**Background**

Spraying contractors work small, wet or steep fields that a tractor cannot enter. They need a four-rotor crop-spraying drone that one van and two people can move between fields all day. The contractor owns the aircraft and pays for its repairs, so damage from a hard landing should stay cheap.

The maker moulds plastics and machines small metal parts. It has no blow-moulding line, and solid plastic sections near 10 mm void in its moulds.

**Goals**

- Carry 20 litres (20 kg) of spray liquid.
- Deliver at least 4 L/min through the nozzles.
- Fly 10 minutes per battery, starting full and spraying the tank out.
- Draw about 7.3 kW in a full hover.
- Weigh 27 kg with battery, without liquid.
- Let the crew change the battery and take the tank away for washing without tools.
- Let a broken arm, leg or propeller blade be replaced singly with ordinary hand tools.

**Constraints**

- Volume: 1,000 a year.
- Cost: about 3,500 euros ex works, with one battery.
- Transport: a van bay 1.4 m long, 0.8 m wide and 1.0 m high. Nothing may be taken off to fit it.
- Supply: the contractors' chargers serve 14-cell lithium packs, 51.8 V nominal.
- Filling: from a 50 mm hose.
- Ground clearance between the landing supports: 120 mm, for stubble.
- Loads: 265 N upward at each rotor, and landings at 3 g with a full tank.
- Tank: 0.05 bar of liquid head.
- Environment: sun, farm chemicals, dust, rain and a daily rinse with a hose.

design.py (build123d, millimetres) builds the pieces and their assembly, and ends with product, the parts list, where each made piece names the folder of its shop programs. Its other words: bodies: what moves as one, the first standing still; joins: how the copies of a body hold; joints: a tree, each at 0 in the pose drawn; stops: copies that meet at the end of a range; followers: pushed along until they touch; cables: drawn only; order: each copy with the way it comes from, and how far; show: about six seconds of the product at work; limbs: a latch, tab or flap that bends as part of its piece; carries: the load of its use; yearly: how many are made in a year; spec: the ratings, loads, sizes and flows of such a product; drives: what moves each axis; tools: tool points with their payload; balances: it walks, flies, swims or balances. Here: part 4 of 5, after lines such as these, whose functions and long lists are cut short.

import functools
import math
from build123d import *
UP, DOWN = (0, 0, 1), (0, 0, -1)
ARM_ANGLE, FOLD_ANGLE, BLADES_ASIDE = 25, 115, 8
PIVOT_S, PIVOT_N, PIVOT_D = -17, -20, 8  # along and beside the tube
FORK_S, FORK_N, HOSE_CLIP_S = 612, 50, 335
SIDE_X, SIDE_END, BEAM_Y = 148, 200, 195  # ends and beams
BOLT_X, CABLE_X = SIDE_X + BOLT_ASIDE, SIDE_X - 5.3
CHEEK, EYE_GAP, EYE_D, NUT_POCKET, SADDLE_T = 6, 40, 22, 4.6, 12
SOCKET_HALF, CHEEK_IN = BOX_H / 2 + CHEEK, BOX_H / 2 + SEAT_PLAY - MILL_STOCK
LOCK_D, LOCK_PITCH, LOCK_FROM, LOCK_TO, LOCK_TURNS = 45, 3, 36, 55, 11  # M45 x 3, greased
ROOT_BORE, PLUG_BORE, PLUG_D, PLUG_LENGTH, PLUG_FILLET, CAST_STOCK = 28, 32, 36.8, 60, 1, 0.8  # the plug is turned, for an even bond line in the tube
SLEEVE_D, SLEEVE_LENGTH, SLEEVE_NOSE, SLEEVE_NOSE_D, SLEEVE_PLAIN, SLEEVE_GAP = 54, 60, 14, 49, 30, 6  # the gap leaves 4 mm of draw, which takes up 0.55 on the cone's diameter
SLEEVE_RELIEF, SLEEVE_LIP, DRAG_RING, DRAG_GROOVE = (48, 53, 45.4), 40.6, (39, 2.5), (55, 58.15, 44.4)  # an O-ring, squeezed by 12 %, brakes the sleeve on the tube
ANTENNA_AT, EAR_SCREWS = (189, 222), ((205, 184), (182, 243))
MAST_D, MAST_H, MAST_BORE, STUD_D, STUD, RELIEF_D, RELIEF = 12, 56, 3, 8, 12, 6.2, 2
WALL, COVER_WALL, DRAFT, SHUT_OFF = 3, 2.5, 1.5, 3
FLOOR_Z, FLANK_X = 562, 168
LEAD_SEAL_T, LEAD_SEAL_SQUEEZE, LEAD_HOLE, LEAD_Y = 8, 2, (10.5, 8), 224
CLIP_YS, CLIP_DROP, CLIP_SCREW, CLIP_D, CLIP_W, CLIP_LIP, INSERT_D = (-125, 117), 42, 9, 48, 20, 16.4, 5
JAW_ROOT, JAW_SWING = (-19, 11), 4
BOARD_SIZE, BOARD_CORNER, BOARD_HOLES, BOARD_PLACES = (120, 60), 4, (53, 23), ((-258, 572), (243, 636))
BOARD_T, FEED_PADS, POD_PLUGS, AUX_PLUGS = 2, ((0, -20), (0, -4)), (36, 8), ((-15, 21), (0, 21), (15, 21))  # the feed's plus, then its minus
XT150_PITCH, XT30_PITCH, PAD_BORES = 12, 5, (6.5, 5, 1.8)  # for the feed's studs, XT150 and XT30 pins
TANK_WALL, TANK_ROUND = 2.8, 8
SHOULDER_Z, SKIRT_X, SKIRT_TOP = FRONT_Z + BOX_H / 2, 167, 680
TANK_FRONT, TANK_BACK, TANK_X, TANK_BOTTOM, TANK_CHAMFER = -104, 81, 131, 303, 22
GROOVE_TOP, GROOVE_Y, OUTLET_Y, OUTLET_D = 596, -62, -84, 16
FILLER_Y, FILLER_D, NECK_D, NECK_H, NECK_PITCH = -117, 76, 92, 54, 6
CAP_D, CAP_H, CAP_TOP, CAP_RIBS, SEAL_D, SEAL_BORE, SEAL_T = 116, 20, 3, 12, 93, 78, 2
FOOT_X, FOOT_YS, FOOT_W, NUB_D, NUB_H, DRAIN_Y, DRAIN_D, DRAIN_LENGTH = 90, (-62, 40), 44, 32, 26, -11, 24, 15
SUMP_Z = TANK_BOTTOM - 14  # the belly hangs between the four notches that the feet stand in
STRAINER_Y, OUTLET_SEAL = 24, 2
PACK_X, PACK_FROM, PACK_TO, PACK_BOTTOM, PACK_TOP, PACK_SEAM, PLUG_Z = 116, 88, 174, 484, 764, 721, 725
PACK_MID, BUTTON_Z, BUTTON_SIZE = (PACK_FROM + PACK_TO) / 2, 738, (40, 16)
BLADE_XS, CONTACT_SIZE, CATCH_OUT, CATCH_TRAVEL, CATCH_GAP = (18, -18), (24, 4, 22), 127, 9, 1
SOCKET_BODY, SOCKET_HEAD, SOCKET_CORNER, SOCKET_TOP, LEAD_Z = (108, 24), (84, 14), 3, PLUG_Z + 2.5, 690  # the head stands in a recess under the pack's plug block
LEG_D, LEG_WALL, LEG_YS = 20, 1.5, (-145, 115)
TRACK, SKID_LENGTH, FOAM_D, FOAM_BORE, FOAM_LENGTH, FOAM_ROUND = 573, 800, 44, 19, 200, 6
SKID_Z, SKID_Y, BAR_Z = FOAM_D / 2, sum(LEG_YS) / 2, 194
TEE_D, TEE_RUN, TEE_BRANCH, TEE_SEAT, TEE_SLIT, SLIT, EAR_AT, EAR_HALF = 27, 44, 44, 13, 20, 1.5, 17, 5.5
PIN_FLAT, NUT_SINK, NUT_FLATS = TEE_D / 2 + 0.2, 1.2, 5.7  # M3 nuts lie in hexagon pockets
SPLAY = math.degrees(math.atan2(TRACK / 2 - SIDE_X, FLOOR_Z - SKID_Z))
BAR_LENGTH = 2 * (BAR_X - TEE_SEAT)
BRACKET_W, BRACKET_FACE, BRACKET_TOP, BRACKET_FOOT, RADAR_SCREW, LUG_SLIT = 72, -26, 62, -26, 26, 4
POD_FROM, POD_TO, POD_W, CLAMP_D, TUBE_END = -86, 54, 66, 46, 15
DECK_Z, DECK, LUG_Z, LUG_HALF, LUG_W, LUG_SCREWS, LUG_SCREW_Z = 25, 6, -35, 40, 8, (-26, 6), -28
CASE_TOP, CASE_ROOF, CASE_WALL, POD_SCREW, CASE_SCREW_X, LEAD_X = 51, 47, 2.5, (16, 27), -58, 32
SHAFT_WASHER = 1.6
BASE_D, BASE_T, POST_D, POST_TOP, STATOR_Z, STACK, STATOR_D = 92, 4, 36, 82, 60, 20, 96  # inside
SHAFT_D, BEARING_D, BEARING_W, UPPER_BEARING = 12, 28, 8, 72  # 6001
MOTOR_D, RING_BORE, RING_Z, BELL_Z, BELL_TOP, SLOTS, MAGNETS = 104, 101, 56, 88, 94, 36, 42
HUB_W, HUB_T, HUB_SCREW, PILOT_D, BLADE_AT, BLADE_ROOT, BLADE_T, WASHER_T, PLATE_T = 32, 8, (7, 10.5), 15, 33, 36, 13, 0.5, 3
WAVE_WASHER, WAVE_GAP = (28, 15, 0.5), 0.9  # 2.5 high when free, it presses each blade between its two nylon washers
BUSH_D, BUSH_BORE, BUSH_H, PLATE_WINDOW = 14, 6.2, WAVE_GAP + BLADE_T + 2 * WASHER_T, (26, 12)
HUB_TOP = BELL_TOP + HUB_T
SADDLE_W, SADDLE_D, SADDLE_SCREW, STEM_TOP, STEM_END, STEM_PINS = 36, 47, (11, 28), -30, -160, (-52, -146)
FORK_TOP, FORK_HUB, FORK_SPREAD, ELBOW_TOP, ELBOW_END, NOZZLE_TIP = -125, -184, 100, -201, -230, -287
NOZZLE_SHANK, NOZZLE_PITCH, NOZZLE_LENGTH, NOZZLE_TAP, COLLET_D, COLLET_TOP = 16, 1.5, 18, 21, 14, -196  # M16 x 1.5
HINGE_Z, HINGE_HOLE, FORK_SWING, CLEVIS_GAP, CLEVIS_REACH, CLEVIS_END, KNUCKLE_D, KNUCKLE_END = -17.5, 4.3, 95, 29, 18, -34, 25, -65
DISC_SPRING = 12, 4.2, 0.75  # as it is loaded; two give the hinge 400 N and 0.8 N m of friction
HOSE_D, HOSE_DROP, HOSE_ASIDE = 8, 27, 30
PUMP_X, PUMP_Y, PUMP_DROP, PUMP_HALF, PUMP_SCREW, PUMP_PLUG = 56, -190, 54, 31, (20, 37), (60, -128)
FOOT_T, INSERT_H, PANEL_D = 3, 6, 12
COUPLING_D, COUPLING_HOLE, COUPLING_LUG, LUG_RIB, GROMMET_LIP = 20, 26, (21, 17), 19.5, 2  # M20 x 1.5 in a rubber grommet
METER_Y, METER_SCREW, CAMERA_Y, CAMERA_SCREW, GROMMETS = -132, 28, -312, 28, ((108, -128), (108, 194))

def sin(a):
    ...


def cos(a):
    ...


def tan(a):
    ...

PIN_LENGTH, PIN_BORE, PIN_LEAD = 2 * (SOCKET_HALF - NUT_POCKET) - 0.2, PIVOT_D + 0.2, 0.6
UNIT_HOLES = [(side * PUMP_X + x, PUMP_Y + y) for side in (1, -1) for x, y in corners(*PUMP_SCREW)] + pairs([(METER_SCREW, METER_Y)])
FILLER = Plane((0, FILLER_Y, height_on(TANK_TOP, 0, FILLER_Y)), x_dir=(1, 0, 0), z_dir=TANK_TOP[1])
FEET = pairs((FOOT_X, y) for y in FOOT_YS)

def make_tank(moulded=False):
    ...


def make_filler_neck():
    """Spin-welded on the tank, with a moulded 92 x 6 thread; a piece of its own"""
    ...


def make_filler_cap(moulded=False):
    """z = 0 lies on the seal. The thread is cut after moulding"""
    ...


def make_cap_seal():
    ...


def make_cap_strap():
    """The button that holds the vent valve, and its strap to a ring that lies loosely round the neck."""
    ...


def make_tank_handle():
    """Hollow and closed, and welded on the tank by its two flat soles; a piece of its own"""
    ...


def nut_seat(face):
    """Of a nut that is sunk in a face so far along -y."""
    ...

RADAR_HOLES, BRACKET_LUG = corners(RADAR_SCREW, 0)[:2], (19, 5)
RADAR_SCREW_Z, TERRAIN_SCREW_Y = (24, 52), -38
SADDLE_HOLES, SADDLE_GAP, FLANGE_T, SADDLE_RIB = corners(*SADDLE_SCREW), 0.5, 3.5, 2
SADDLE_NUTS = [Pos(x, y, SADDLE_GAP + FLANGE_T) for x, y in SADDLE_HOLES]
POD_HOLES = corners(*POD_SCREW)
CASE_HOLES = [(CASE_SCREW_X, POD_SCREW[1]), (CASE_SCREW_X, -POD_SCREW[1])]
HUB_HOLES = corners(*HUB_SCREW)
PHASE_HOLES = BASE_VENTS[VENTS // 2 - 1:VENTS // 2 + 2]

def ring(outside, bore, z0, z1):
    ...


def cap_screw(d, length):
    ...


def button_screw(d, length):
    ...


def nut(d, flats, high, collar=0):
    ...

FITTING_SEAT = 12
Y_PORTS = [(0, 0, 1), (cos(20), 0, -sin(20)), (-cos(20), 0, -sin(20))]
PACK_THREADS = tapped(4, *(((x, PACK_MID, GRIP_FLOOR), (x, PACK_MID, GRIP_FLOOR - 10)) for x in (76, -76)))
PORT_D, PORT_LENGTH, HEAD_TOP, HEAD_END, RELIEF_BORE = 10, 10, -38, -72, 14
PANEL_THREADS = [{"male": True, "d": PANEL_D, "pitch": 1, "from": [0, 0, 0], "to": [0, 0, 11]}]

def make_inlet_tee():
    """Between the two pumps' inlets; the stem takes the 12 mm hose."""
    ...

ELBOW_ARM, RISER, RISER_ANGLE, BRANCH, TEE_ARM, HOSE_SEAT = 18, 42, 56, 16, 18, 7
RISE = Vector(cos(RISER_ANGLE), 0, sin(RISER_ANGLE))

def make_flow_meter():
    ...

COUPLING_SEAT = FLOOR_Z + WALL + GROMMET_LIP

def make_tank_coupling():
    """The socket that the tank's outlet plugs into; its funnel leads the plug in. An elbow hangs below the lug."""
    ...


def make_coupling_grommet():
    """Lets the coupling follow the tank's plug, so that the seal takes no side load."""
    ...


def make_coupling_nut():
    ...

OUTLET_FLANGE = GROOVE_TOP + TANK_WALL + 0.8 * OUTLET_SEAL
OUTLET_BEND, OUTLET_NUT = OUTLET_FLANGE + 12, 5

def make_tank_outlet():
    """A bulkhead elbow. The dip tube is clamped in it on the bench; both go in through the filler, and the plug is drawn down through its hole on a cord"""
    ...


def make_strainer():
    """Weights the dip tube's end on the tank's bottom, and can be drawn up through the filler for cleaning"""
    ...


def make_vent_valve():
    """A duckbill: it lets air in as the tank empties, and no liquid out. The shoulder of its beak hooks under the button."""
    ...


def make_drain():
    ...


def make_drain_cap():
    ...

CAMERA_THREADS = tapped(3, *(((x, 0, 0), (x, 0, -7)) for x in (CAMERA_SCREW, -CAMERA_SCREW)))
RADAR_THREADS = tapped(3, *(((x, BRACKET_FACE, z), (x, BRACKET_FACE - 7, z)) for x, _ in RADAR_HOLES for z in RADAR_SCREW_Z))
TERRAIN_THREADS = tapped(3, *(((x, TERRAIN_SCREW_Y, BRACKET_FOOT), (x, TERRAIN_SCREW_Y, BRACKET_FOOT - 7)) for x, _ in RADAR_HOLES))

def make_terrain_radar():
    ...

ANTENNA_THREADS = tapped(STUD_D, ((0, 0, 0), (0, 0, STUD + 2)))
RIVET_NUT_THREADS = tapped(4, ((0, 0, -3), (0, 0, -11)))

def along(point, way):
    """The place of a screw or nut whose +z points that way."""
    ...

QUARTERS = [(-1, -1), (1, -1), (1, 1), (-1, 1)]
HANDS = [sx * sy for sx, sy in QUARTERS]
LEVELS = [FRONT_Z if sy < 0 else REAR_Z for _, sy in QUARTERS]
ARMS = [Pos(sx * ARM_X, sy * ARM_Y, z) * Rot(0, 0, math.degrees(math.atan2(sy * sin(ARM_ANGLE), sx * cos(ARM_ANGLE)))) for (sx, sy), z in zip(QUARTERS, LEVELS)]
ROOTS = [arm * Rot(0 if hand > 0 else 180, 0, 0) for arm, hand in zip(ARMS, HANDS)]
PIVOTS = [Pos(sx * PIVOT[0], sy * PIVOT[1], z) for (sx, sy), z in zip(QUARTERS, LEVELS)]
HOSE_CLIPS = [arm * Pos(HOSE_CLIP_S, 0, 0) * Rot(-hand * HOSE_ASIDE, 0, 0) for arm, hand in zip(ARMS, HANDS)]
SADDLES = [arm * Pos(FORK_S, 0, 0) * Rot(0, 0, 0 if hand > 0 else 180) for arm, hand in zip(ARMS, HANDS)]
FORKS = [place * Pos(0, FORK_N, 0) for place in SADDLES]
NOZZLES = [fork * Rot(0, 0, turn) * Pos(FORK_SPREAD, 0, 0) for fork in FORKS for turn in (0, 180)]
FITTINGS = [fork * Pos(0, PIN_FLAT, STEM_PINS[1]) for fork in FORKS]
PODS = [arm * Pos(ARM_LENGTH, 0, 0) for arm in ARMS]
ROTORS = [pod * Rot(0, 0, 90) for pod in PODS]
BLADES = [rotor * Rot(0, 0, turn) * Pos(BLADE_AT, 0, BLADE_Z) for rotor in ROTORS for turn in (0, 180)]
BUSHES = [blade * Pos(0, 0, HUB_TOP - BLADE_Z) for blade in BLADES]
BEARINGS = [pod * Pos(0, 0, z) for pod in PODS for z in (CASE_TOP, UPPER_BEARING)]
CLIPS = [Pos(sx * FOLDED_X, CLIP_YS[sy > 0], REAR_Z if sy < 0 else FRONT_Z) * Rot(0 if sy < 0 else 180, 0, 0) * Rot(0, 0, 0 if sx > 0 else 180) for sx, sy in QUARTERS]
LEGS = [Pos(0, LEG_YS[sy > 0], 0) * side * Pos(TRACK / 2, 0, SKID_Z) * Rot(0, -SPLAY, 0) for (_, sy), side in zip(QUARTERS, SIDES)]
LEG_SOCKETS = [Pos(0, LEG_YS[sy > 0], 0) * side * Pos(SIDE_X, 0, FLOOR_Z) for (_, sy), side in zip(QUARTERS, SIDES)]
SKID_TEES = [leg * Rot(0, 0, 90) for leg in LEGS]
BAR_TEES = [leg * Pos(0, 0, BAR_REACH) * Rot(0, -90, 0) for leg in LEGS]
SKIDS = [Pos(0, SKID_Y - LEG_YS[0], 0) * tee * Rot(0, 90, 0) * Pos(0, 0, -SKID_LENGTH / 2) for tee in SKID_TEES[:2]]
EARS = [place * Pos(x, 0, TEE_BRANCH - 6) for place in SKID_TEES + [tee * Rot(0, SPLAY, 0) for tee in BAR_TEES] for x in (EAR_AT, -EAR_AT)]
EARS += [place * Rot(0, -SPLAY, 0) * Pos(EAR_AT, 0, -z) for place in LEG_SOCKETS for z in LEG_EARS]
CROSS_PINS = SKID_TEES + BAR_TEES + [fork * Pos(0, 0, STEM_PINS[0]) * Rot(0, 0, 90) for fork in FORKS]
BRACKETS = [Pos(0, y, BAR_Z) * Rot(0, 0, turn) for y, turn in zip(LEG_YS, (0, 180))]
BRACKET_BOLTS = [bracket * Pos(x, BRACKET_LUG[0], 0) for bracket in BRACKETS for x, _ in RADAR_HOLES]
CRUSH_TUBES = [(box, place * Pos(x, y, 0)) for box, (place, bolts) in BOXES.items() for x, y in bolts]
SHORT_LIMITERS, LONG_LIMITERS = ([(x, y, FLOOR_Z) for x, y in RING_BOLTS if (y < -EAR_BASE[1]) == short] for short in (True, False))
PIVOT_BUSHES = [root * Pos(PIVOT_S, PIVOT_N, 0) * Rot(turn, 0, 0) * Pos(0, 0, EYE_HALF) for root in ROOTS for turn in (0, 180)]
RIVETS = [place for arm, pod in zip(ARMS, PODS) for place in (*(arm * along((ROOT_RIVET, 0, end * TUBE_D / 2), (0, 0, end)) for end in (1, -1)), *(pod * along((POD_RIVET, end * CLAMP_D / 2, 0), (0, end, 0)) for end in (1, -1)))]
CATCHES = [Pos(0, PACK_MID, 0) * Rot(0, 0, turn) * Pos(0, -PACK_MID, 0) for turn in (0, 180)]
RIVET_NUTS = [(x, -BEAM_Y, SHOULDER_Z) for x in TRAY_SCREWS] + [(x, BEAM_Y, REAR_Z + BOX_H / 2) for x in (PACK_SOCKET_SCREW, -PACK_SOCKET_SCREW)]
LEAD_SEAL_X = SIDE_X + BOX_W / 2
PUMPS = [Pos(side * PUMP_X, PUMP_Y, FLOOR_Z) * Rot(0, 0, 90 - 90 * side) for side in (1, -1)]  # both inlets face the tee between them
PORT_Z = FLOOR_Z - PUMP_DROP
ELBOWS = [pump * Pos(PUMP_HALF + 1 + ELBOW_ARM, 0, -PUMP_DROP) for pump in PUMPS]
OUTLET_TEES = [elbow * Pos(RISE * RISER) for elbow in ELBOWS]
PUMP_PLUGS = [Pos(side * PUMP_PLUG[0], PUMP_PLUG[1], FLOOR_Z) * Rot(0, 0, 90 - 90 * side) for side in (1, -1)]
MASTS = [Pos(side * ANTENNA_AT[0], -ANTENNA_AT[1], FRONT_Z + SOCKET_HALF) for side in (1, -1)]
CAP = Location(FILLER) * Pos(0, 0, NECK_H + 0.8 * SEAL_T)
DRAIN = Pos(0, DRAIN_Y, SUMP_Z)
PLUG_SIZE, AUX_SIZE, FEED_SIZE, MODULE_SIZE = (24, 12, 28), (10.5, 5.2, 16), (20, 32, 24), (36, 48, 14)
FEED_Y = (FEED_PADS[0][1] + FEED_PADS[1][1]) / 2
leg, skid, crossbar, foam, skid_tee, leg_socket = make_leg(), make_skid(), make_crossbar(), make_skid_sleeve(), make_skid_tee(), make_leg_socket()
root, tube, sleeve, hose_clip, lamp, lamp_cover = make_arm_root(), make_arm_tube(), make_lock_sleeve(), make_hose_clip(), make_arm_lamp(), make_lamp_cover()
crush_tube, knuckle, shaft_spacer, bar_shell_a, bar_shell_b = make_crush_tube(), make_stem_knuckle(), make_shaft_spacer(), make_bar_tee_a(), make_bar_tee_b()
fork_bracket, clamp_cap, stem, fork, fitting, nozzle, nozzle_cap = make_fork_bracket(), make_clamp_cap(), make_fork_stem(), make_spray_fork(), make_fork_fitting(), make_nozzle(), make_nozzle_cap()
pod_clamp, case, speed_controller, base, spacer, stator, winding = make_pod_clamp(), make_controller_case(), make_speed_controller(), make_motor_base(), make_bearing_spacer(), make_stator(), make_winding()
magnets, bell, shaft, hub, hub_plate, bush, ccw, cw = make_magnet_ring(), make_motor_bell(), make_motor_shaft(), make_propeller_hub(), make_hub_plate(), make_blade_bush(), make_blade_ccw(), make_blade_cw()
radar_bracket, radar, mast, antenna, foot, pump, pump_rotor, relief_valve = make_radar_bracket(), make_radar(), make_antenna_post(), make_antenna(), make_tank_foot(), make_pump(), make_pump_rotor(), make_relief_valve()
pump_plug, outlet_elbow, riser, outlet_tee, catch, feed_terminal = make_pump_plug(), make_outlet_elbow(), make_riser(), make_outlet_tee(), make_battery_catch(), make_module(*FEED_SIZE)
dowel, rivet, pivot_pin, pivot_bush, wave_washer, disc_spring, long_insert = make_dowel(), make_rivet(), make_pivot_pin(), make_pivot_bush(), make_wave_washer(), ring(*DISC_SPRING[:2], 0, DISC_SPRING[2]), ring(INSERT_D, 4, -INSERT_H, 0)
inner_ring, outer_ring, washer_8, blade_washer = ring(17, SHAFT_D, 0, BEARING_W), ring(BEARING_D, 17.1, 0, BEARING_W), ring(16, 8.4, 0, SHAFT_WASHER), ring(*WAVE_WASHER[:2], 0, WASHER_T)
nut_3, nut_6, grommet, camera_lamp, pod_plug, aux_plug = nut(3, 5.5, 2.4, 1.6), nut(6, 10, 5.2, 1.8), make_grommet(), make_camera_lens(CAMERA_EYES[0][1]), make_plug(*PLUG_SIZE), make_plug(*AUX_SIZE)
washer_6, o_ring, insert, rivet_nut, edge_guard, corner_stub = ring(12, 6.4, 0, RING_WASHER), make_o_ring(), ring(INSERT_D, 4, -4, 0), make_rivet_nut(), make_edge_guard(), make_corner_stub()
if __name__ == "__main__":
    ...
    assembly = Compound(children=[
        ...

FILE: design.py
        *[place * along((0, 0, CHEEK_IN - SOCKET_HALF), DOWN) * nut(STUD_D, 13, 4) for place in MASTS],  # Antenna nut
        *[place * Pos(0, 0, MAST_H) * antenna for place in MASTS],  # Antenna
        *[place * pump for place in PUMPS],  # Pump
        *[place * pump_rotor for place in PUMPS],  # Pump rotor
        Pos(0, METER_Y, FLOOR_Z) * make_flow_meter(),  # Flow meter-1
        *[along((x, y, FLOOR_Z), DOWN) * long_insert for x, y in UNIT_HOLES],  # Pump insert
        *[along((x, y, FLOOR_Z - FOOT_T), DOWN) * button_screw(4, 8) for x, y in UNIT_HOLES],  # Pump screw
        *[place * pump_plug for place in PUMP_PLUGS],  # Pump plug
        *[place * Pos(0, 0, WALL) * nut(PANEL_D, 15, 3) for place in PUMP_PLUGS],  # Plug nut
        Pos(0, PUMP_Y, PORT_Z) * make_inlet_tee(),  # Inlet tee-1
        *[place * outlet_elbow for place in ELBOWS],  # Outlet elbow
        *[place * along((0, 0, 0), RISE) * riser for place in ELBOWS],  # Riser
        *[place * outlet_tee for place in OUTLET_TEES],  # Outlet tee
        *[place * relief_valve for place in PUMPS],  # Relief valve
        Pos(0, OUTLET_Y, 0) * make_tank_coupling(),  # Tank coupling-1
        Pos(0, OUTLET_Y, FLOOR_Z) * make_coupling_grommet(),  # Coupling grommet-1
        along((0, OUTLET_Y, FLOOR_Z - GROMMET_LIP), DOWN) * make_coupling_nut(),  # Coupling nut-1
        *[Pos(x, y, FLOOR_Z) * grommet for x, y in GROMMETS],  # Grommet
        Location() * make_tank(),  # Tank-1
        Location() * make_tank_handle(),  # Tank handle-1
        Location(FILLER) * make_filler_neck(),  # Filler neck-1
        CAP * Pos(0, 0, -SEAL_T) * make_cap_seal(),  # Cap seal-1
        CAP * make_filler_cap(),  # Filler cap-1
        CAP * make_cap_strap(),  # Cap strap-1
        CAP * make_vent_valve(),  # Vent valve-1
        Pos(0, OUTLET_Y, 0) * make_tank_outlet(),  # Tank outlet-1
        Pos(0, OUTLET_Y, GROOVE_TOP + TANK_WALL) * ring(26, OUTLET_D, 0, OUTLET_SEAL),  # Outlet seal-1
        along((0, OUTLET_Y, GROOVE_TOP), DOWN) * nut(OUTLET_D, 22, OUTLET_NUT),  # Outlet nut-1
        Pos(0, STRAINER_Y, SUMP_Z + TANK_WALL) * make_strainer(),  # Strainer-1
        DRAIN * make_drain(),  # Drain-1
        DRAIN * make_drain_cap(),  # Drain cap-1
        *[Pos(x, y, TANK_BOTTOM) * foot for x, y in FEET],  # Tank foot
        *[place * leg_socket for place in LEG_SOCKETS],  # Leg socket
        *[place * Pos(0, 0, TEE_SEAT) * leg for place in LEGS],  # Leg
        *[place * skid_tee for place in SKID_TEES],  # Skid tee
        *[place * bar_shell_a for place in BAR_TEES],  # Bar tee A
        *[place * bar_shell_b for place in BAR_TEES],  # Bar tee B
        *[place * skid for place in SKIDS],  # Skid
        *[place * Pos(0, 0, z) * foam for place in SKIDS for z in (0, SKID_LENGTH - FOAM_LENGTH)],  # Skid sleeve
        *[Pos(-BAR_LENGTH / 2, y, BAR_Z) * Rot(0, 90, 0) * crossbar for y in LEG_YS],  # Crossbar
        *[place * along((0, EAR_HALF, 0), (0, 1, 0)) * cap_screw(3, 16) for place in EARS],  # Clamp screw
        *[place * nut_seat(EAR_HALF) * nut_3 for place in EARS],  # Clamp nut
        *[place * along((0, PIN_FLAT, 0), (0, 1, 0)) * cap_screw(3, 35) for place in CROSS_PINS],  # Cross screw
        *[place * nut_seat(PIN_FLAT) * nut_3 for place in CROSS_PINS],  # Cross nut
        *[place * radar_bracket for place in BRACKETS],  # Radar bracket
        *[place * Pos(0, 0, BRACKET_LUG[1]) * cap_screw(3, 16) for place in BRACKET_BOLTS],  # Bracket screw
        *[place * Pos(0, 0, -BRACKET_LUG[1]) * Rot(180, 0, 0) * nut_3 for place in BRACKET_BOLTS],  # Bracket nut
        *[place * radar for place in BRACKETS],  # Obstacle radar
        *[place * along((x, BRACKET_FACE + 3, z), (0, 1, 0)) * cap_screw(3, 8) for place in BRACKETS for x, _ in RADAR_HOLES for z in RADAR_SCREW_Z],  # Radar screw
        BRACKETS[0] * make_terrain_radar(),  # Terrain radar-1
        *[BRACKETS[0] * Pos(x, TERRAIN_SCREW_Y, BRACKET_FOOT + 3) * cap_screw(3, 8) for x, _ in RADAR_HOLES],  # Terrain screw
        *[place * Pos(0, 0, SOCKET_HALF - NUT_POCKET) * button_screw(PIVOT_D, 65) for place in PIVOTS],  # Pivot screw
        *[place * Pos(0, 0, NUT_POCKET - SOCKET_HALF) * Rot(180, 0, 0) * nut(PIVOT_D, 13, 6.8, 2.4) for place in PIVOTS],  # Pivot nut
        *[place * along((0, 0, PIN_LENGTH / 2), DOWN) * pivot_pin for place in PIVOTS],  # Pivot pin
        *[place * pivot_bush for place in PIVOT_BUSHES],  # Pivot bush
        *[place * root for place in ROOTS],  # Arm root
        *[place * tube for place in ARMS],  # Arm tube

        *[place * Pos(SLEEVE_GAP, 0, 0) * sleeve for place in ARMS],  # Lock sleeve
        *[place * along((SLEEVE_GAP + sum(DRAG_GROOVE[:2]) / 2, 0, 0), (1, 0, 0)) * o_ring for place in ARMS],  # Sleeve O-ring
        *[place * rivet for place in RIVETS],  # Tube rivet
        *[place * hose_clip for place in HOSE_CLIPS],  # Hose clip
        *[place * fork_bracket for place in SADDLES],  # Fork bracket
        *[place * clamp_cap for place in SADDLES],  # Clamp cap
        *[place * along((x, y, -SADDLE_GAP - FLANGE_T), DOWN) * cap_screw(3, 14) for place in SADDLES for x, y in SADDLE_HOLES],  # Saddle screw
        *[place * seat * nut_3 for place in SADDLES for seat in SADDLE_NUTS],  # Saddle nut
        *[place * knuckle for place in FORKS],  # Stem knuckle
        *[place * along((SADDLE_W / 2, 0, HINGE_Z), (1, 0, 0)) * cap_screw(4, 45) for place in FORKS],  # Hinge screw
        *[place * along((-SADDLE_W / 2 - k * DISC_SPRING[2], 0, HINGE_Z), (-1, 0, 0)) * disc_spring for place in FORKS for k in (0, 1)],  # Hinge spring
        *[place * along((-SADDLE_W / 2 - 2 * DISC_SPRING[2], 0, HINGE_Z), (-1, 0, 0)) * nut(4, 7, 3.2, 1.8) for place in FORKS],  # Hinge nut
        *[place * Pos(0, 0, STEM_END) * stem for place in FORKS],  # Fork stem
        *[place * fork for place in FORKS],  # Spray fork
        *[place * fitting for place in FITTINGS],  # Fork fitting
        *[place * along((0, FITTING_SEAT, 0), (0, 1, 0)) * cap_screw(3, 45) for place in FITTINGS],  # Fork screw
        *[place * Pos(0, 0, STEM_PINS[1]) * nut_seat(PIN_FLAT) * nut_3 for place in FORKS],  # Fork nut
        *[place * nozzle for place in NOZZLES],  # Nozzle
        *[place * nozzle_cap for place in NOZZLES],  # Nozzle cap
        *[place * pod_clamp for place in PODS],  # Pod clamp
        *[place * along((x, LUG_W, LUG_SCREW_Z), (0, 1, 0)) * cap_screw(4, 16) for place in PODS for x in LUG_SCREWS],  # Pod screw
        *[place * lamp for place in PODS],  # Arm lamp
        *[place * Location(Plane((POD_TO, 0, 0), x_dir=(0, 1, 0), z_dir=(1, 0, 0))) * lamp_cover for place in PODS],  # Lamp cover
        *[place * speed_controller for place in PODS],  # Speed controller
        *[place * case for place in PODS],  # Controller case
        *[place * Pos(x, y, CASE_TOP) * cap_screw(4, 30) for place in PODS for x, y in CASE_HOLES],  # Case screw
        *[place * base for place in PODS],  # Motor base
        *[place * along((x, y, DECK_Z - DECK), DOWN) * cap_screw(4, 40) for place in PODS for x, y in POD_HOLES],  # Base screw
        *[place * outer_ring for place in BEARINGS],  # Bearing outer ring
        *[place * inner_ring for place in BEARINGS],  # Bearing inner ring
        *[place * Pos(0, 0, CASE_TOP + BEARING_W) * spacer for place in PODS],  # Bearing spacer
        *[place * stator for place in PODS],  # Stator
        *[place * winding for place in PODS],  # Winding
        *[place * magnets for place in ROTORS],  # Magnet ring
        *[place * bell for place in ROTORS],  # Motor bell
        *[place * shaft for place in ROTORS],  # Motor shaft
        *[place * Pos(0, 0, CASE_TOP + BEARING_W) * shaft_spacer for place in PODS],  # Shaft spacer
        *[place * Pos(0, 0, CASE_TOP - SHAFT_WASHER) * washer_8 for place in PODS],  # Shaft washer
        *[place * along((0, 0, CASE_TOP - SHAFT_WASHER), DOWN) * button_screw(8, 16) for place in PODS],  # Shaft screw
        *[place * Pos(0, 0, BELL_TOP) * hub for place in ROTORS],  # Propeller hub
        *[place * Pos(x, y, HUB_TOP) * cap_screw(4, 16) for place in ROTORS for x, y in HUB_HOLES],  # Hub screw
        *[place * bush for place in BUSHES],  # Blade bush
        *[place * wave_washer for place in BUSHES],  # Blade spring
        *[place * Pos(0, 0, WAVE_GAP + z) * blade_washer for place in BUSHES for z in (0, WASHER_T + BLADE_T)],  # Blade washer
        *[place * ccw for k, place in enumerate(BLADES) if HANDS[k // 2] > 0],  # Blade CCW
        *[place * cw for k, place in enumerate(BLADES) if HANDS[k // 2] < 0],  # Blade CW
        *[place * Pos(0, 0, HUB_TOP + BUSH_H) * hub_plate for place in ROTORS],  # Hub plate
        *[place * Pos(0, 0, BUSH_H + PLATE_T) * button_screw(6, 25) for place in BUSHES],  # Blade screw
    ])


# ---------------------------------------------------------------- Product

def some(name, *numbers):
    return [f"{name}-{k}" for k in numbers]


def each(name, count):
    return some(name, *range(1, count + 1))


def of(name, arm, per=1):
    """The copies of a piece on one arm, leg or pump."""
    return some(name, *range((arm - 1) * per + 1, arm * per + 1))


def spot(place, x=0, y=0, z=0):
    return [round(v, 3) for v in (place * Pos(x, y, z)).position]


def way(place, x=0, y=0, z=0):
    return [round(v, 5) for v in (place * Pos(x, y, z)).position - place.position]


def blade_name(arm, k):
    return f"Blade {'CCW' if HANDS[arm - 1] > 0 else 'CW'}-{2 * ((arm - 1) // 2) + k}"


def made(material, finish, **more):
    return {"material": material, "finish": finish, **more}


def bought(name, finish=None, grams=None, material=None, **more):
    return {"bought": name, **{k: v for k, v in (("finish", finish), ("grams", grams), ("material", material)) if v}, **more}


def thread(male, d, pitch, a, b):
    return {"male": male, "d": d, "pitch": pitch, "from": list(a), "to": list(b)}


NYLON, BLACK, ORANGE, ANODISED, PAINTED, WHITE = "PA6-GF30", "#1c1c1e plastic", "#f58220 plastic", "#1a1a1c anodised", "#202022 paint", "#ececec plastic"
MOTOR = "frameless outer-rotor motor 9620, 100 rpm/V, 14S, 36 slots, 42 magnets"
PUMP = "brushless motor 14S 60 W with diaphragm pump head, 5 L/min, 4 bar, and built-in 4.5 bar bypass valve"
PACK = "smart lithium battery 14S 51.8 V 22 Ah with protection board, thermistor, power button, interlocked pre-charge switch, floating recessed contacts and two sprung catches"
FPV = "FPV camera 12 V 2 W with two 3 W lamps"
NOZZLE = "flat-fan pressure nozzle 110-015 with anti-drip valve, strainer and 8 mm push-in collet"

# Sockets and roots leave the foundry in the T6 temper, and are machined after.
MADE = {
    "Front housing": made(NYLON, BLACK), "Rear housing": made(NYLON, BLACK), "Nose cover": made("ASA", ORANGE), "Rear cover": made("ASA", ORANGE),
    "Side member": made("aluminium 6061-T6", ANODISED), "Cross beam": made("aluminium 6061-T6", ANODISED), "Corner stub": made("aluminium 6061-T6", ANODISED), "Crush tube": made("aluminium 6061-T6", "aluminium"),
    "Pivot pin": made("stainless steel 303", "stainless steel"),
    "Arm socket": made("aluminium A356", PAINTED, threads=[thread(False, d, pitch, (x, y, side * SOCKET_HALF), (x, y, side * CHEEK_IN)) for side in (1, -1) for (x, y), d, pitch in ((ANTENNA_AT, STUD_D, 1.25), *((p, 3, 0.5) for p in EAR_SCREWS))]),
    "Arm clip": made(NYLON, BLACK),
    "Power board": made("FR4", "green plastic"), "Tray": made("aluminium 5052-H32", ANODISED),
    "Antenna post": made("aluminium 6061-T6", ANODISED, threads=[thread(True, STUD_D, 1.25, (0, 0, -RELIEF), (0, 0, -STUD)), thread(True, STUD_D, 1.25, (0, 0, MAST_H + RELIEF), (0, 0, MAST_H + STUD))]),
    "Tank": made("HDPE", WHITE), "Tank handle": made("HDPE", WHITE), "Filler neck": made("HDPE", WHITE),
    "Filler cap": made("PP", "#38383a plastic"),
    "Shelf seal": made("foam", "black rubber"), "Lead seal": made("foam", "black rubber"),  # closed-cell EPDM, self-adhesive
    "Cap seal": made("rubber EPDM", "black rubber"), "Cap strap": made("TPE", "#2c2c2e plastic"), "Tank foot": made("rubber EPDM", "black rubber"),
    "Leg socket": made(NYLON, BLACK), "Skid tee": made(NYLON, BLACK), "Bar tee A": made(NYLON, BLACK), "Bar tee B": made(NYLON, BLACK),
    "Leg": made("aluminium 6061-T6", ANODISED), "Skid": made("aluminium 6061-T6", ANODISED), "Crossbar": made("aluminium 6061-T6", ANODISED),
    "Skid sleeve": made("foam", "black rubber"), "Radar bracket": made("aluminium 6063-T6", ANODISED),
    "Arm root": made("aluminium A356", PAINTED, threads=[thread(True, LOCK_D, LOCK_PITCH, (LOCK_FROM, 0, 0), (LOCK_TO - 2.5, 0, 0))]),
    "Lock sleeve": made("aluminium 6061-T6", ANODISED, threads=[thread(False, LOCK_D, LOCK_PITCH, (SLEEVE_PLAIN, 0, 0), (SLEEVE_RELIEF[0], 0, 0))]),
    "Hose clip": made("TPU", BLACK), "Fork bracket": made(NYLON, BLACK), "Clamp cap": made(NYLON, BLACK), "Fork stem": made("aluminium 6061-T6", ANODISED),
    "Stem knuckle": made(NYLON, BLACK), "Spray fork": made(NYLON, BLACK, threads=[thread(False, NOZZLE_SHANK, NOZZLE_PITCH, (x, 0, ELBOW_END), (x, 0, ELBOW_END + NOZZLE_TAP)) for x in (FORK_SPREAD, -FORK_SPREAD)]),
    "Pod clamp": made("aluminium 6063-T6", ANODISED), "Controller case": made("aluminium A380", PAINTED), "Lamp cover": made("PC", "clear"),
    "Motor base": made("aluminium 6061-T6", ANODISED), "Bearing spacer": made("aluminium 6061-T6", "aluminium"), "Shaft spacer": made("aluminium 6061-T6", "aluminium"), "Motor bell": made("aluminium 6061-T6", ANODISED),
    "Motor shaft": made("stainless steel 303", "stainless steel"), "Propeller hub": made("aluminium 6061-T6", ANODISED), "Hub plate": made("aluminium 6061-T6", ANODISED),
    "Blade bush": made("stainless steel 303", "stainless steel"),
    "Blade CCW": made(NYLON, "#2a2a2c plastic"), "Blade CW": made(NYLON, "#2a2a2c plastic"),
}
# Screws in tapped metal on pods, motors and propellers go in with thread locker; the other bolts have nylon-ring nuts.
FASTENERS = {
    "ISO4762 M6x80": ["Ring bolt"], "ISO4762 M6x90": ["Leg bolt"], "ISO4762 M6x140": ["Corner bolt"], "ISO7089 M6": ["Ring washer"], "ISO7380 M6x70": ["Beam bolt"], "ISO7040 M6": ["Ring nut", "Beam nut"], "ISO7380 M4x8": ["Clip screw", "Pump screw"], "INSERT M4x4": ["Clip insert"], "INSERT M4x6": ["Pump insert"],
    "TAPPING 2.9x13": ["Nose screw", "Tail screw"], "TAPPING 2.9x9.5": ["Board screw"], "ISO4035 M8": ["Antenna nut"], "ISO7380 M4x12": ["Tray screw", "Socket screw"], "ISO7380 M3x8": ["Ear screw"],
    "ISO4762 M3x8": ["Camera screw", "Radar screw", "Terrain screw"], "ISO4762 M3x14": ["Saddle screw"], "ISO4762 M3x16": ["Clamp screw", "Bracket screw"], "ISO4762 M3x35": ["Cross screw"], "ISO4762 M3x45": ["Fork screw"],
    "ISO10511 M3": ["Clamp nut", "Cross nut", "Bracket nut", "Saddle nut", "Fork nut"], "ISO7380 M8x65": ["Pivot screw"], "ISO7040 M8": ["Pivot nut"],
    "ISO4762 M4x45": ["Hinge screw"], "ISO10511 M4": ["Hinge nut"], "ISO4762 M4x16": ["Pod screw", "Handle screw", "Hub screw"], "ISO4762 M4x30": ["Case screw"], "ISO4762 M4x40": ["Base screw"], "ISO7089 M8": ["Shaft washer"], "ISO7380 M8x16": ["Shaft screw"],
    "DIN137 M14": ["Blade spring"], "ORING 39x2.5": ["Sleeve O-ring"], "ISO7380 M6x25": ["Blade screw"], "BEARING 6001": ["Bearing outer ring", "Bearing inner ring"],
}
BOUGHT = {
    "Arm tube": bought("roll-wrapped carbon fibre tube 40 x 37", "#242426 plastic", 190, "carbon fibre"),
    "Stator": bought(MOTOR, "steel", 400, "electrical steel M270-35A"), "Winding": bought(MOTOR, "copper", 210, "copper"), "Magnet ring": bought(MOTOR, ANODISED, 185, "steel"),
    "Speed controller": bought("potted field-oriented speed controller 14S, 80 A, 150 A peak", "black plastic", 150),
    "Arm lamp": bought("LED navigation lamp module 12 V 1 W", "white plastic", 10),
    "Nozzle": bought(NOZZLE, BLACK, 28, "acetal (POM)", threads=[thread(True, NOZZLE_SHANK, NOZZLE_PITCH, (0, 0, ELBOW_END), (0, 0, ELBOW_END + NOZZLE_LENGTH))]), "Nozzle cap": bought(NOZZLE, "#1fc42c plastic", 8, "acetal (POM)"),
    "Fork fitting": bought("push-in Y fitting for 8 mm hose", "#2a2ad0 plastic", 10, "acetal (POM)"),
    "Inlet tee": bought("push-in tee 10-12-10", "#2a2ad0 plastic", 18, "acetal (POM)"), "Outlet elbow": bought("push-in elbow 10-8", "#2a2ad0 plastic", 8, "acetal (POM)"),
    "Riser": bought("stiff nylon tube 8 x 5", "clear", 1, "PA6"), "Outlet tee": bought("push-in tee 8-8-8", "#2a2ad0 plastic", 9, "acetal (POM)"),
    "Relief valve": bought(PUMP, BLACK, 8, threads=[thread(True, RELIEF_BORE, 1, (0, 0, HEAD_END), (0, 0, HEAD_END + 8))]), "Vent valve": bought("duckbill check valve 4 mm", "black rubber", 0.2, "silicone"),
    "Pump": bought(PUMP, BLACK, 300, threads=[thread(False, RELIEF_BORE, 1, (0, 0, HEAD_END), (0, 0, HEAD_END + 10))]), "Pump rotor": bought(PUMP, "steel", 70),
    "Pump plug": bought("sealed keyed M12 panel socket and angled plug, 4 poles, 63 V 12 A", BLACK, 12, threads=PANEL_THREADS), "Plug nut": bought("panel nut M12 x 1", "brass", 2, threads=[thread(False, PANEL_D, 1, (0, 0, 0), (0, 0, 3))]),
    "Flow meter": bought("turbine flow meter 5 V, 12 mm hose", BLACK, 55),
    "Tank coupling": bought("valved coupling socket 14 mm with O-ring, for 12 mm hose", BLACK, 25, "acetal (POM)", threads=[thread(True, COUPLING_D, 1.5, (0, 0, COUPLING_SEAT), (0, 0, FLOOR_Z - 14))]),
    "Coupling grommet": bought("grommet 26 x 20 for a 3 mm wall", "black rubber", 3, "rubber EPDM"),
    "Coupling nut": bought("bulkhead nut M20 x 1.5", BLACK, 2, "acetal (POM)", threads=[thread(False, COUPLING_D, 1.5, (0, 0, 0), (0, 0, 6))]),
    "Tank outlet": bought("valved bulkhead coupling plug 14 mm, M16 x 1.5, with a compression elbow for 12 mm hose", WHITE, 14, "acetal (POM)", threads=[thread(True, OUTLET_D, 1.5, (0, 0, OUTLET_FLANGE), (0, 0, GROOVE_TOP - OUTLET_NUT - 1.5))]),
    "Outlet seal": bought("flat sealing washer 26 x 16 x 2", "black rubber", 1, "rubber FKM"), "Outlet nut": bought("bulkhead nut M16 x 1.5", BLACK, 1.5, "acetal (POM)", threads=[thread(False, OUTLET_D, 1.5, (0, 0, 0), (0, 0, OUTLET_NUT))]),
    "Strainer": bought("weighted suction strainer, 50 mesh, with a compression nut for 12 mm hose", "stainless steel", 35, "stainless steel 316"),
    "Drain": bought("spin-weld tank drain M24 x 2", BLACK, 10, "HDPE", threads=[thread(True, DRAIN_D, 2, (0, 0, -3), (0, 0, -DRAIN_LENGTH))]),
    "Drain cap": bought("screw cap M24 x 2 with liner", BLACK, 15, "PP", threads=[thread(False, DRAIN_D, 2, (0, 0, -4), (0, 0, -DRAIN_LENGTH))]),
    "Battery": bought(PACK, "#a9b1b8 plastic", 7100, threads=PACK_THREADS), "Battery catch": bought(PACK, BLACK, 25), "Battery handle": bought("case handle, 152 between screws", BLACK, 50, "PA6"),
    "Battery contact": bought(PACK, "brass", 6, "phosphor bronze", flexible=True), "Battery button": bought(PACK, BLACK, 1),
    "Battery socket": bought("blade battery socket 200 A, 450 A for 10 s, with four short interlock and CAN pins and two pairs of screw terminals", BLACK, 120),
    "Plug cap": bought("sealing cap for XT30", "black rubber", material="silicone"),
    **{f"{rim} tape": bought("self-adhesive closed-cell EPDM foam tape 3 x 1.5", "black rubber", material="foam") for rim in ("Nose", "Rear")},
    "Feed terminal": bought("covered stud terminal with its lugs, M6 plus and M5 minus, 250 A", BLACK, 30),
    "Motor plug": bought("XT150 keyed socket and plug, 60 A, 150 A for 10 s; the plug's two poles slide apart to pass a tube", "#e8b020 plastic", 24), "Small plug": bought("XT30 socket and plug, 30 A", "#e8b020 plastic", 2),
    "Flight controller": bought("agricultural flight controller 5 V 3 W with IMU and barometer", "#303034 paint", 90), "Power module": bought("power module 14S to 5 V and 12 V, 40 W", "#303034 paint", 45),
    "Receiver": bought("2.4 GHz control receiver and video transmitter 12 V 3 W with two antennas", "#303034 paint", 50), "RTK receiver": bought("dual-antenna RTK GNSS receiver 5 V 1.5 W with compass, CAN", "#303034 paint", 35),
    "Camera": bought(FPV, BLACK, 70, threads=CAMERA_THREADS), "Camera lens": bought(FPV, "#5a4660 plastic", 2), "Camera lamp": bought(FPV, "#e6e6a0 plastic", 2),
    "Obstacle radar": bought("millimetre-wave obstacle radar 12 V 2 W, CAN", BLACK, 95, threads=RADAR_THREADS), "Terrain radar": bought("millimetre-wave terrain radar 12 V 2 W, CAN", BLACK, 95, threads=TERRAIN_THREADS),
    "Antenna": bought("helical RTK antenna", BLACK, 20, threads=ANTENNA_THREADS),
    "Rivet nut": bought("blind rivet nut M4 x 11 with a small countersunk head, 7 x 0.5", "stainless steel", 1.5, "stainless steel 304", threads=RIVET_NUT_THREADS), "Edge guard": bought("grommet strip for 2 mm walls", "black rubber", 0.5, "rubber EPDM"),
    "Grommet": bought("cable grommet 10 x 5", "black rubber", 1, "rubber EPDM"),
    **{f"{kind} limiter": bought(f"knurled compression limiter for M6, 10 x {length}", "stainless steel", material="stainless steel 304") for kind, length in (("Short", 7), ("Long", 13), ("Flange", 4))},
    "Socket dowel": bought("slotted spring pin ISO 8752 8 x 60", "stainless steel", material="stainless spring steel 301"), "Tube rivet": bought("blind rivet ISO 15983 4 x 8", "blackened steel", material="stainless steel 304"),
    "Blade washer": bought("nylon washer 15 x 28 x 0.5", "white plastic", material="PA6"),
    "Pivot bush": bought("flanged PTFE-lined bronze bush 12 x 14 x 12", "brass", material="phosphor bronze"), "Hinge spring": bought("disc spring 12 x 4.2 x 0.6", "stainless steel", material="stainless spring steel 301"),
}
PIECES = {**{name: {"folder": name.lower().replace(" ", "_"), **piece} for name, piece in MADE.items()}, **BOUGHT, **{name: bought(size) if size.startswith(("BEARING", "INSERT", "ORING")) else bought(size, "blackened steel", material="stainless steel 304") for size, names in FASTENERS.items() for name in names}}

bodies = {"frame": ["Front housing-1"], "battery": ["Battery-1", "Battery button-1", *each("Battery contact", 2), "Battery handle-1", *each("Handle screw", 2)], "filler cap": ["Filler cap-1", "Cap seal-1", "Cap strap-1", "Vent valve-1"],
          "tank": ["Tank-1", "Tank handle-1", "Filler neck-1", "Tank outlet-1", "Outlet seal-1", "Outlet nut-1", "Strainer-1", "Drain-1", "Drain cap-1", *each("Tank foot", 4)]}
joins = [[part, "Tank-1", "weld"] for part in ("Tank handle-1", "Filler neck-1", "Drain-1")] + [["Strainer-1", "Tank-1", "rests"]]
joins += [[foot, "Tank-1", "press"] for foot in each("Tank foot", 4)] + [["Cap strap-1", "Filler cap-1", "snap"], ["Vent valve-1", "Cap strap-1", "snap"], ["Cap seal-1", "Filler cap-1", "press"]]
joins += [[module, "Tray-1", "glue"] for module in ("Flight controller-1", "Power module-1", "Receiver-1", "RTK receiver-1")]  # double-sided foam tape
joins += [["Grommet-1", "Front housing-1", "snap"], ["Grommet-2", "Rear housing-1", "snap"], ["Coupling grommet-1", "Front housing-1", "snap"]]
joins += [["Nose tape-1", "Front housing-1", "glue"], ["Rear tape-1", "Rear housing-1", "glue"], ["Shelf seal-1", "Battery socket-1", "glue"], ["Battery button-1", "Battery-1", "glue"]]
joins += [[seal, tube, "glue"] for seal, tube in zip(each("Lead seal", 4), ("Side member-2", "Side member-1", "Corner stub-1", "Corner stub-2"))]
joins += [[cap, plug, "press"] for cap, plug in zip(each("Plug cap", 3), of("Small plug", 2, 3))]
joints = [{"name": "battery out", "type": "slide", "on": "frame", "moves": "battery", "at": [0, PACK_FROM, PACK_TOP], "axis": UP, "range": [0, 220], "comes_out": True,
           "after": {"catch 1": CATCH_TRAVEL, "catch 2": CATCH_TRAVEL}, "holds_by": ["Battery catch-1", "Rear housing-1"]},
          {"name": "tank out", "type": "slide", "on": "frame", "moves": "tank", "at": [0, 0, SHOULDER_Z], "axis": UP, "range": [0, 430], "comes_out": True},
          {"name": "filler", "type": "screw", "on": "tank", "moves": "filler cap", "at": spot(CAP), "axis": way(CAP, z=1), "pitch": NECK_PITCH, "range": [0, 1800], "comes_out": True}]
joins += [[nut, f"Cross beam-{1 + (k > 3)}", "crimp"] for k, nut in enumerate(each("Rivet nut", len(RIVET_NUTS)))]
joins += [[guard, tube, "clamp"] for guard, tube in zip(each("Edge guard", 4), ("Cross beam-1", "Cross beam-1", "Side member-1", "Side member-2"))]
joins += [[insert, "Rear housing-1" if k > 3 else "Front housing-1", "press"] for k, insert in enumerate(each("Clip insert", 8))]  # melted in hot
joins += [[insert, "Front housing-1", "press"] for insert in each("Pump insert", len(UNIT_HOLES))]
joins += [[f"Crush tube-{n}", box, "press"] for n, (box, _) in enumerate(CRUSH_TUBES, 1)]
FRONT_LIMITERS = each("Short limiter", len(SHORT_LIMITERS)) + [f"Long limiter-{n}" for n, (_, y, _) in enumerate(LONG_LIMITERS, 1) if y < 0]
REAR_LIMITERS = [f"Long limiter-{n}" for n, (_, y, _) in enumerate(LONG_LIMITERS, 1) if y > 0]
joins += [[limiter, housing, "press"] for limiters, housing in ((FRONT_LIMITERS, "Front housing-1"), (REAR_LIMITERS, "Rear housing-1")) for limiter in limiters]
stops, limbs, followers, drives = [], [], [], []
for k in (1, 2):
    bodies[f"pump rotor {k}"] = of("Pump rotor", k)
    joints.append({"name": f"pump {k}", "type": "hinge", "on": "frame", "moves": f"pump rotor {k}", "at": spot(PUMPS[k - 1], z=HEAD_TOP), "axis": UP})
    drives.append({"joint": f"pump {k}", "by": [f"Pump-{k}", f"Pump rotor-{k}"], "rated": 0.18, "peak": 0.4, "speed": 18000})
    joins += [["Inlet tee-1", f"Pump-{k}", "press"], *([f"{a}-{k}", f"{b}-{k}", "press"] for a, b in (("Outlet elbow", "Pump"), ("Riser", "Outlet elbow"), ("Outlet tee", "Riser")))]  # push-in collets with O-rings
    bodies[f"catch {k}"] = of("Battery catch", k)
    joints.append({"name": f"catch {k}", "type": "slide", "on": "battery", "moves": f"catch {k}", "at": spot(CATCHES[k - 1], PACK_X, PACK_MID, BUTTON_Z), "axis": way(CATCHES[k - 1], -1), "range": [0, CATCH_TRAVEL]})
    stops += [{"joint": f"catch {k}", "at": end, "between": [f"Battery catch-{k}", "Battery-1"]} for end in (0, CATCH_TRAVEL)]
    joins.append([f"Radar bracket-{k}", f"Crossbar-{k}", "clamp"])
    joins += [[sleeve, f"Skid-{k}", "press"] for sleeve in of("Skid sleeve", k, 2)]
    joins += [[plug, f"Power board-{k}", "solder"] for plug in of("Motor plug", k, 2) + of("Small plug", k, 3) + of("Feed terminal", k)]


def stowed(arm):
    """What is moved before an arm can swing: the sleeve is unscrewed and the blades are laid together. A rear fork is turned up to pass over the front arm; front blades are turned clear of the tail."""
    moves = {f"lock {arm}": 360 * LOCK_TURNS, f"blade {arm}a": 90, f"blade {arm}b": -90}
    return {**moves, f"fork {arm}": FORK_SWING} if arm > 2 else {**moves, f"rotor {arm}": -BLADES_ASIDE}


for k, hand in enumerate(HANDS, 1):
    arm, pod, partner = ARMS[k - 1], PODS[k - 1], 5 - k
    pick = lambda **per: [copy for name, n in per.items() for copy in of(name.replace("_", " "), k, n)]
    bodies[f"arm {k}"] = pick(Arm_tube=1, Arm_root=1, Pivot_bush=2, Tube_rivet=4, Hose_clip=1, Fork_bracket=1, Clamp_cap=1, Saddle_screw=4, Saddle_nut=4, Hinge_screw=1, Hinge_spring=2, Hinge_nut=1, Pod_clamp=1, Pod_screw=2, Arm_lamp=1, Lamp_cover=1, Speed_controller=1, Controller_case=1, Case_screw=2, Motor_base=1, Base_screw=4, Bearing_outer_ring=2, Bearing_spacer=1, Stator=1, Winding=1)
    bodies[f"sleeve {k}"] = pick(Lock_sleeve=1) + of("Sleeve O-ring", k)
    bodies[f"spray fork {k}"] = pick(Stem_knuckle=1, Fork_stem=1, Spray_fork=1, Fork_fitting=1, Fork_screw=1, Fork_nut=1, Nozzle=2, Nozzle_cap=2) + [f"Cross screw-{8 + k}", f"Cross nut-{8 + k}"]
    bodies[f"bell {k}"] = pick(Motor_bell=1, Magnet_ring=1, Motor_shaft=1, Bearing_inner_ring=2, Shaft_spacer=1, Shaft_washer=1, Shaft_screw=1, Propeller_hub=1, Hub_screw=4, Blade_bush=2, Blade_spring=2, Blade_washer=4, Hub_plate=1, Blade_screw=2)
    joints += [{"name": f"fold {k}", "type": "hinge", "on": "frame", "moves": f"arm {k}", "at": spot(PIVOTS[k - 1]), "axis": [0, 0, -hand], "range": [0, FOLD_ANGLE],
                "after": stowed(k) if k > 2 else {**stowed(partner), f"fold {partner}": FOLD_ANGLE, **stowed(k)}},
               {"name": f"lock {k}", "type": "screw", "on": f"arm {k}", "moves": f"sleeve {k}", "at": spot(arm), "axis": way(arm, 1), "pitch": LOCK_PITCH, "range": [0, 360 * LOCK_TURNS], "comes_out": True,
                "holds_by": [f"Sleeve O-ring-{k}", f"Arm tube-{k}"]},
               {"name": f"rotor {k}", "type": "hinge", "on": f"arm {k}", "moves": f"bell {k}", "at": spot(pod, z=BELL_Z), "axis": [0, 0, hand]}]
    clevis = [f"Stem knuckle-{k}", f"Fork bracket-{k}"]
    joints.append({"name": f"fork {k}", "type": "hinge", "on": f"arm {k}", "moves": f"spray fork {k}", "at": spot(FORKS[k - 1], z=HINGE_Z), "axis": way(FORKS[k - 1], 1), "range": [0, FORK_SWING], "holds_by": clevis})
    stops += [{"joint": f"fork {k}", "at": angle, "between": clevis} for angle in (0, FORK_SWING)]
    for n, letter in ((1, "a"), (2, "b")):
        bodies[f"blade {k}{letter}"] = [blade_name(k, n)]
        joints.append({"name": f"blade {k}{letter}", "type": "hinge", "on": f"bell {k}", "moves": f"blade {k}{letter}", "at": spot(BLADES[2 * k + n - 3]), "axis": UP, "range": [-90, 90],
                       "holds_by": [f"Blade washer-{4 * k + 2 * n - 5}", blade_name(k, n)]})
    stops.append({"joint": f"fold {k}", "at": 0, "between": [f"Arm root-{k}", f"Arm socket-{k}"]})
    for jaw, side in (("a", 1), ("b", -1)):  # the tube spreads the clip's jaws as it goes in
        name, place, (x, z) = f"jaw {partner}{jaw}", CLIPS[partner - 1], JAW_ROOT
        low, high = sorted((side * z, side * CLIP_D))
        limbs.append({"name": name, "of": f"Arm clip-{partner}", "box": [[x - 2, -CLIP_W, low], [CLIP_D, CLIP_W, high]], "at": spot(place, x, 0, side * z), "axis": way(place, y=-side), "range": [0, JAW_SWING]})
        followers.append({"joint": name, "between": [name, f"Arm tube-{k}"], "toward": -1})
    drives.append({"joint": f"rotor {k}", "by": [f"Stator-{k}", f"Magnet ring-{k}"], "rated": 6, "peak": 11, "speed": 22800})  # 63 A and 115 A; a full hover takes 5.6 N m at 2,700 rpm
    joins += [[f"{a}-{k}", f"{b}-{k}", how] for a, b, how in (
        ("Arm root", "Arm tube", "glue"), ("Hose clip", "Arm tube", "press"), ("Clamp cap", "Arm tube", "clamp"), ("Fork bracket", "Arm tube", "clamp"), ("Pod clamp", "Arm tube", "clamp"), ("Lamp cover", "Pod clamp", "glue"), ("Arm lamp", "Pod clamp", "glue"), ("Speed controller", "Pod clamp", "glue"),
        ("Stator", "Motor base", "glue"), ("Magnet ring", "Motor bell", "glue"), ("Motor shaft", "Motor bell", "press"), ("Leg socket", "Leg", "clamp"), ("Skid tee", "Leg", "clamp"))]
    joins += [[part, f"{seat}-{k}", "press"] for name, seat in (("Socket dowel", "Arm socket"), ("Pivot bush", "Arm root"), ("Flange limiter", "Leg socket")) for part in of(name, k, 2)]
    joins += [[rivet, f"Arm tube-{k}", "crimp"] for rivet in of("Tube rivet", k, 4)]
    joins += [[f"Bar tee {half}-{k}", f"Crossbar-{1 + (k > 2)}", "clamp"] for half in "AB"]
    joins += [[race, f"{seat}-{k}", "press"] for name, seat in (("Bearing outer ring", "Motor base"), ("Bearing inner ring", "Motor shaft")) for race in of(name, k, 2)]


# Supply and wiring
# 51.8 V rail, 140 A in a full hover, 420 A for seconds at full throttle: from the battery's blade socket one 6 AWG pair goes to the rear board, and another through the left side member to the nose board.
#   Plus and minus are tied together all the way, so that their fields cancel at the compass, which lies on the right.
#   The pack is off while it is dropped in. Once the socket's short pins have closed its interlock, its button pre-charges the rail through 5 ohm (12 A) for half a second and then closes its switch;
#   lifting the pack opens the interlock before the blades part. The other two pins carry its CAN lead, through the right side member, to the flight controller.
#   So each pair and board takes 70 A, or 210 A for seconds, on a stud terminal. Each board feeds two speed controllers (35 A, 105 A) by XT150 plugs, keyed alike, and 10 AWG pairs inside the arm tubes.
#   Each controller feeds its stator by three 12 AWG phase leads with bullet plugs (63 A, 115 A), and its lamp.
#   The nose board feeds both pumps (1.2 A each, by their sockets in the floor) and the power module by XT30 plugs, each behind a fuse; the rear board is the same one, and its three are capped.
#   The motors have no fuse of their own: the pack's protection board guards the rail.
# 12 V rail, 2 A, from the power module through the flight controller: receiver and video transmitter, camera and lamps, and the three radars on their CAN leads.
# 5 V rail, 2 A, from the power module: flight controller, flow meter, and the RTK receiver, which feeds both antennas. The flight controller sends each speed controller and pump its throttle.
# There is no stop button: the drives stop when the throttle signal goes, and the pack's button switches all off.
# A lead with several cores is drawn as one, and cable ties and braided sleeves are left off
RED, DARK, CLEAR = "#c01818 plastic", "black rubber", "clear"


def cable(d, finish, *points):
    """Points are (body, place, direction); where the direction is left out, the cable heads from the point before to the point after."""
    places = [Vector(*p[1]) for p in points]
    through = []
    for k, p in enumerate(points):
        heading = Vector(*p[2]) if len(p) > 2 else (places[k + 1] - places[k]).normalized() + (places[k] - places[k - 1]).normalized()
        through.append([p[0], [round(v, 2) for v in places[k]], [round(v, 3) for v in heading.normalized()]])
    return {"d": d, "finish": finish, "through": through}


def on(body, place, point, heading=None):
    return (body, spot(place, *point), way(place, *heading)) if heading else (body, spot(place, *point))

def fixed(point, heading=None):
    return ("frame", point, heading) if heading else ("frame", point)


COIL_FROM, COIL_PITCH, COIL_R, COIL_TURNS = 570, 100, 10, 4
TRUNK_D, TRUNK_PITCH = 8, 8.4


def slack_coil(k, n, z):
    """Folding draws 47 mm of each lead out of the tube; this loose coil in it holds 70."""
    lead = COIL_PITCH / (2 * math.pi * COIL_R)
    return [on(f"arm {k}", ARMS[k - 1], (COIL_FROM - COIL_PITCH * a / 360, n + COIL_R * cos(a), z + COIL_R * sin(a)), (-lead, -sin(a), cos(a))) for a in range(0, 360 * COIL_TURNS + 1, 90)]


def through_seal(k, y, z):
    (sx, sy), level = QUARTERS[k - 1], LEVELS[k - 1]
    return [fixed((sx * x, sy * (LEAD_Y + y), level + z), (-sx, 0, 0)) for x in (LEAD_SEAL_X + LEAD_SEAL_T, LEAD_SEAL_X)]


def down_the_arm(k, rise_x, side, z):
    """From the speed controller, through the tube and the root, and through the seal in the socket."""
    body, n = f"arm {k}", side * HANDS[k - 1]
    return [on(body, PODS[k - 1], (rise_x, n, DECK_Z), DOWN), *(on(body, PODS[k - 1], (x, n, z), (-1, 0, 0)) for x in (rise_x - DECK_Z + z, POD_FROM)), *slack_coil(k, n, z),
            *(on(body, ARMS[k - 1], (s, n, z), (-1, 0, 0)) for s in (LOCK_TO + PLUG_LENGTH, PIVOT_S + 4)), *through_seal(k, 0.8 * side, 0.7 if side else -2.5)]


def to_the_plug(sx, sy, side):
    """A pod's lead loops up in the nose or the tail, and comes down on its plug."""
    if sy < 0:
        return [fixed((sx * (x + side * dx), -y - side * dy, z)) for x, y, z, dx, dy in ((128, 244, 603, 0.7, 0.7), (112, 278, 612, 0.9, 0.45), (92, 296, 640, 0.2, 1), (56, 286, 648, -0.5, 0.9))]
    return [fixed((sx * x, y + side, z), heading) for x, y, z, heading in ((108, 244, 640, (-sx, 0.3, 0)), (84, 250, 664, UP), (84, 250, 676, UP), (60, 250, 699, (-sx, 0, 0)))]


def trunk(*stations):
    """Plus and minus side by side; a station is (place, heading, the side on which plus lies)."""
    beside = lambda heading, side: Vector(heading).cross(Vector(side)).cross(Vector(heading)).normalized() * TRUNK_PITCH / 2
    return [cable(TRUNK_D, finish, *(fixed(tuple(Vector(at) + beside(heading, side) * pole), heading) for at, heading, side in stations)) for pole, finish in ((1, RED), (-1, DARK))]


def down_the_leg(y):
    """Tied to the inboard side of a left leg and to the top of its crossbar."""
    beside, fall = LEG_D / 2 + 2.6, (sin(SPLAY), 0, -cos(SPLAY))
    on_leg = [fixed((TRACK / 2 - (z - SKID_Z) * tan(SPLAY) - beside / cos(SPLAY), y, z), fall) for z in (470, 240)]
    return [*on_leg, fixed((206, y, 219), (-1, 0, -0.4)), *(fixed((x, y, BAR_Z + beside), (-1, 0, 0)) for x in (172, 100))]


cables = []
FEED_TOP = BOARD_T + PLUG_SIZE[2]
for k, ((sx, sy), hand) in enumerate(zip(QUARTERS, HANDS), 1):
    body, pod, level, end = f"arm {k}", PODS[k - 1], LEVELS[k - 1], int(sy > 0)
    fork_body, fitting = f"spray fork {k}", FITTINGS[k - 1]
    board_y, board_z = BOARD_PLACES[end]
    plug_y, plug_top = board_y + sy * POD_PLUGS[1], board_z + FEED_TOP
    for side in (3.5, -3.5):
        pole = sx * (POD_PLUGS[0] - math.copysign(XT150_PITCH / 2, side))
        finish = RED if side * hand > 0 else DARK  # plus is the square end of each plug
        cables.append(cable(5.5, finish, *down_the_arm(k, LEAD_X + 6, side, 3), *to_the_plug(sx, sy, side), fixed((pole, plug_y, plug_top + 6), DOWN), fixed((pole, plug_y, plug_top), DOWN)))
    throttle = down_the_arm(k, LEAD_X + 11, 0, -6)
    to_controller = [fixed((sx * 60, -168, 652), (-sx, 0, 0)), fixed((sx * 27, -168, 640), (-sx, 0, 0))]
    if k > 2:
        throttle += [fixed((sx * 140, 222, 640)), fixed((sx * 126, 227, 630), DOWN), fixed((sx * 131, 216, 618)), *(fixed((sx * CABLE_X, y, 617), (0, -1, 0)) for y in (198, -202)), fixed((sx * 128, -216, 617), (-sx, 0, 0)), fixed((sx * 102, -216, 618), (-sx, 0, 0.2)), fixed((sx * 88, -216, 640)), fixed((sx * 80, -180, 652))]
        cables.append(cable(3, DARK, *throttle, *to_controller))
    else:
        cables.append(cable(3, DARK, *throttle, fixed((sx * 128, -229, 596)), fixed((sx * 100, -256, 606)), fixed((sx * 92, -244, 632)), fixed((sx * 74, -214, 652)), fixed((sx * 27, -186, 640), (-sx, 0, 0))))
    cables += [cable(4.5, DARK, on(body, pod, (x, y, DECK_Z + 18), UP), on(body, pod, (x, y, STATOR_Z - 3), UP)) for x, y in PHASE_HOLES]
    cables.append(cable(2, DARK, on(body, pod, (LEAD_X + 4, 8, DECK_Z), DOWN), on(body, pod, (POD_TO - 9, 8, 10), (1, 0, 0))))
    # Hoses: from the pump's tee under the pivot, along the arm to the fork, and on to both nozzles
    (tee_x, tee_y, tee_z), hub = spot(OUTLET_TEES[sx < 0]), Vector(0, 7, -14)
    start = [fixed((tee_x, tee_y + sy * y, tee_z), (0, sy, 0)) for y in (HOSE_SEAT, TEE_ARM + 1)]
    if k > 2:
        start += [fixed((sx * 131, -130, tee_z), (0, 1, 0)), fixed((sx * 138, -84, 550)), *(fixed((sx * SIDE_X, y, 570.5), (0, 1, 0)) for y in (-24, 24)), fixed((sx * 177, 82, 566)), fixed((sx * 200, 205, 604))]
    else:
        start += [fixed((tee_x + sx * 26, tee_y - TEE_ARM - 26, tee_z), (sx, 0, 0)), fixed((sx * 206, -226, 548), (sx, 0, 0.1))]
    cables.append(cable(HOSE_D, CLEAR, *start, on(body, ARMS[k - 1], (130, 0, -36)), *(on(body, HOSE_CLIPS[k - 1], (s, 0, -HOSE_DROP), (1, 0, 0)) for s in (-12, 12)),
                        on(body, ARMS[k - 1], (FORK_S - 120, hand * 34, -36)), on(fork_body, fitting, (0, 7, 44), DOWN), on(fork_body, fitting, (0, 7, 7), DOWN)))
    for port in Y_PORTS[1:]:
        x = math.copysign(FORK_SPREAD, port[0])
        cables.append(cable(HOSE_D, CLEAR, on(fork_body, fitting, hub + Vector(port) * 13, port), on(fork_body, fitting, hub + Vector(port) * 26, port), on(fork_body, FORKS[k - 1], (0.72 * x, 8, -169), (x, -20, -4)),
                            on(fork_body, FORKS[k - 1], (x, 0, COLLET_TOP), DOWN), on(fork_body, FORKS[k - 1], (x, 0, COLLET_TOP - 17), DOWN)))

rear_y, rear_z, nose_y, nose_z = BOARD_PLACES[1][0] + FEED_Y, BOARD_PLACES[1][1] + BOARD_T, BOARD_PLACES[0][0] - FEED_Y, BOARD_PLACES[0][1] + BOARD_T
socket_y, LEFT, AFT, AHEAD = BEAM_Y + SOCKET_BODY[1] / 2, (1, 0, 0), (0, 1, 0), (0, -1, 0)
cables += trunk(((0, socket_y, LEAD_Z), AFT, LEFT), ((0, rear_y + 4, rear_z + FEED_SIZE[2]), DOWN, LEFT))
cables += trunk(((36, socket_y, LEAD_Z), AFT, LEFT), ((58, 236, 678), (0.9, 0.2, -0.9), AHEAD), ((78, 237, 642), (0.3, 0, -1), AHEAD), ((113, 228, 602), (1, -0.2, -0.4), (0, -1, 1.2)), ((134, 218, 595), (0.75, -0.75, -0.2), (0, -0.3, 1)),
                *(((CABLE_X, y, z), AHEAD, UP) for y, z in ((198, 592), (-160, 586), (-209, 586))), ((112, -240, 586), (-1, -0.15, 0), UP), *(((x, nose_y, nose_z + 12), (-1, 0, 0), UP) for x in (50, FEED_SIZE[0] / 2)))
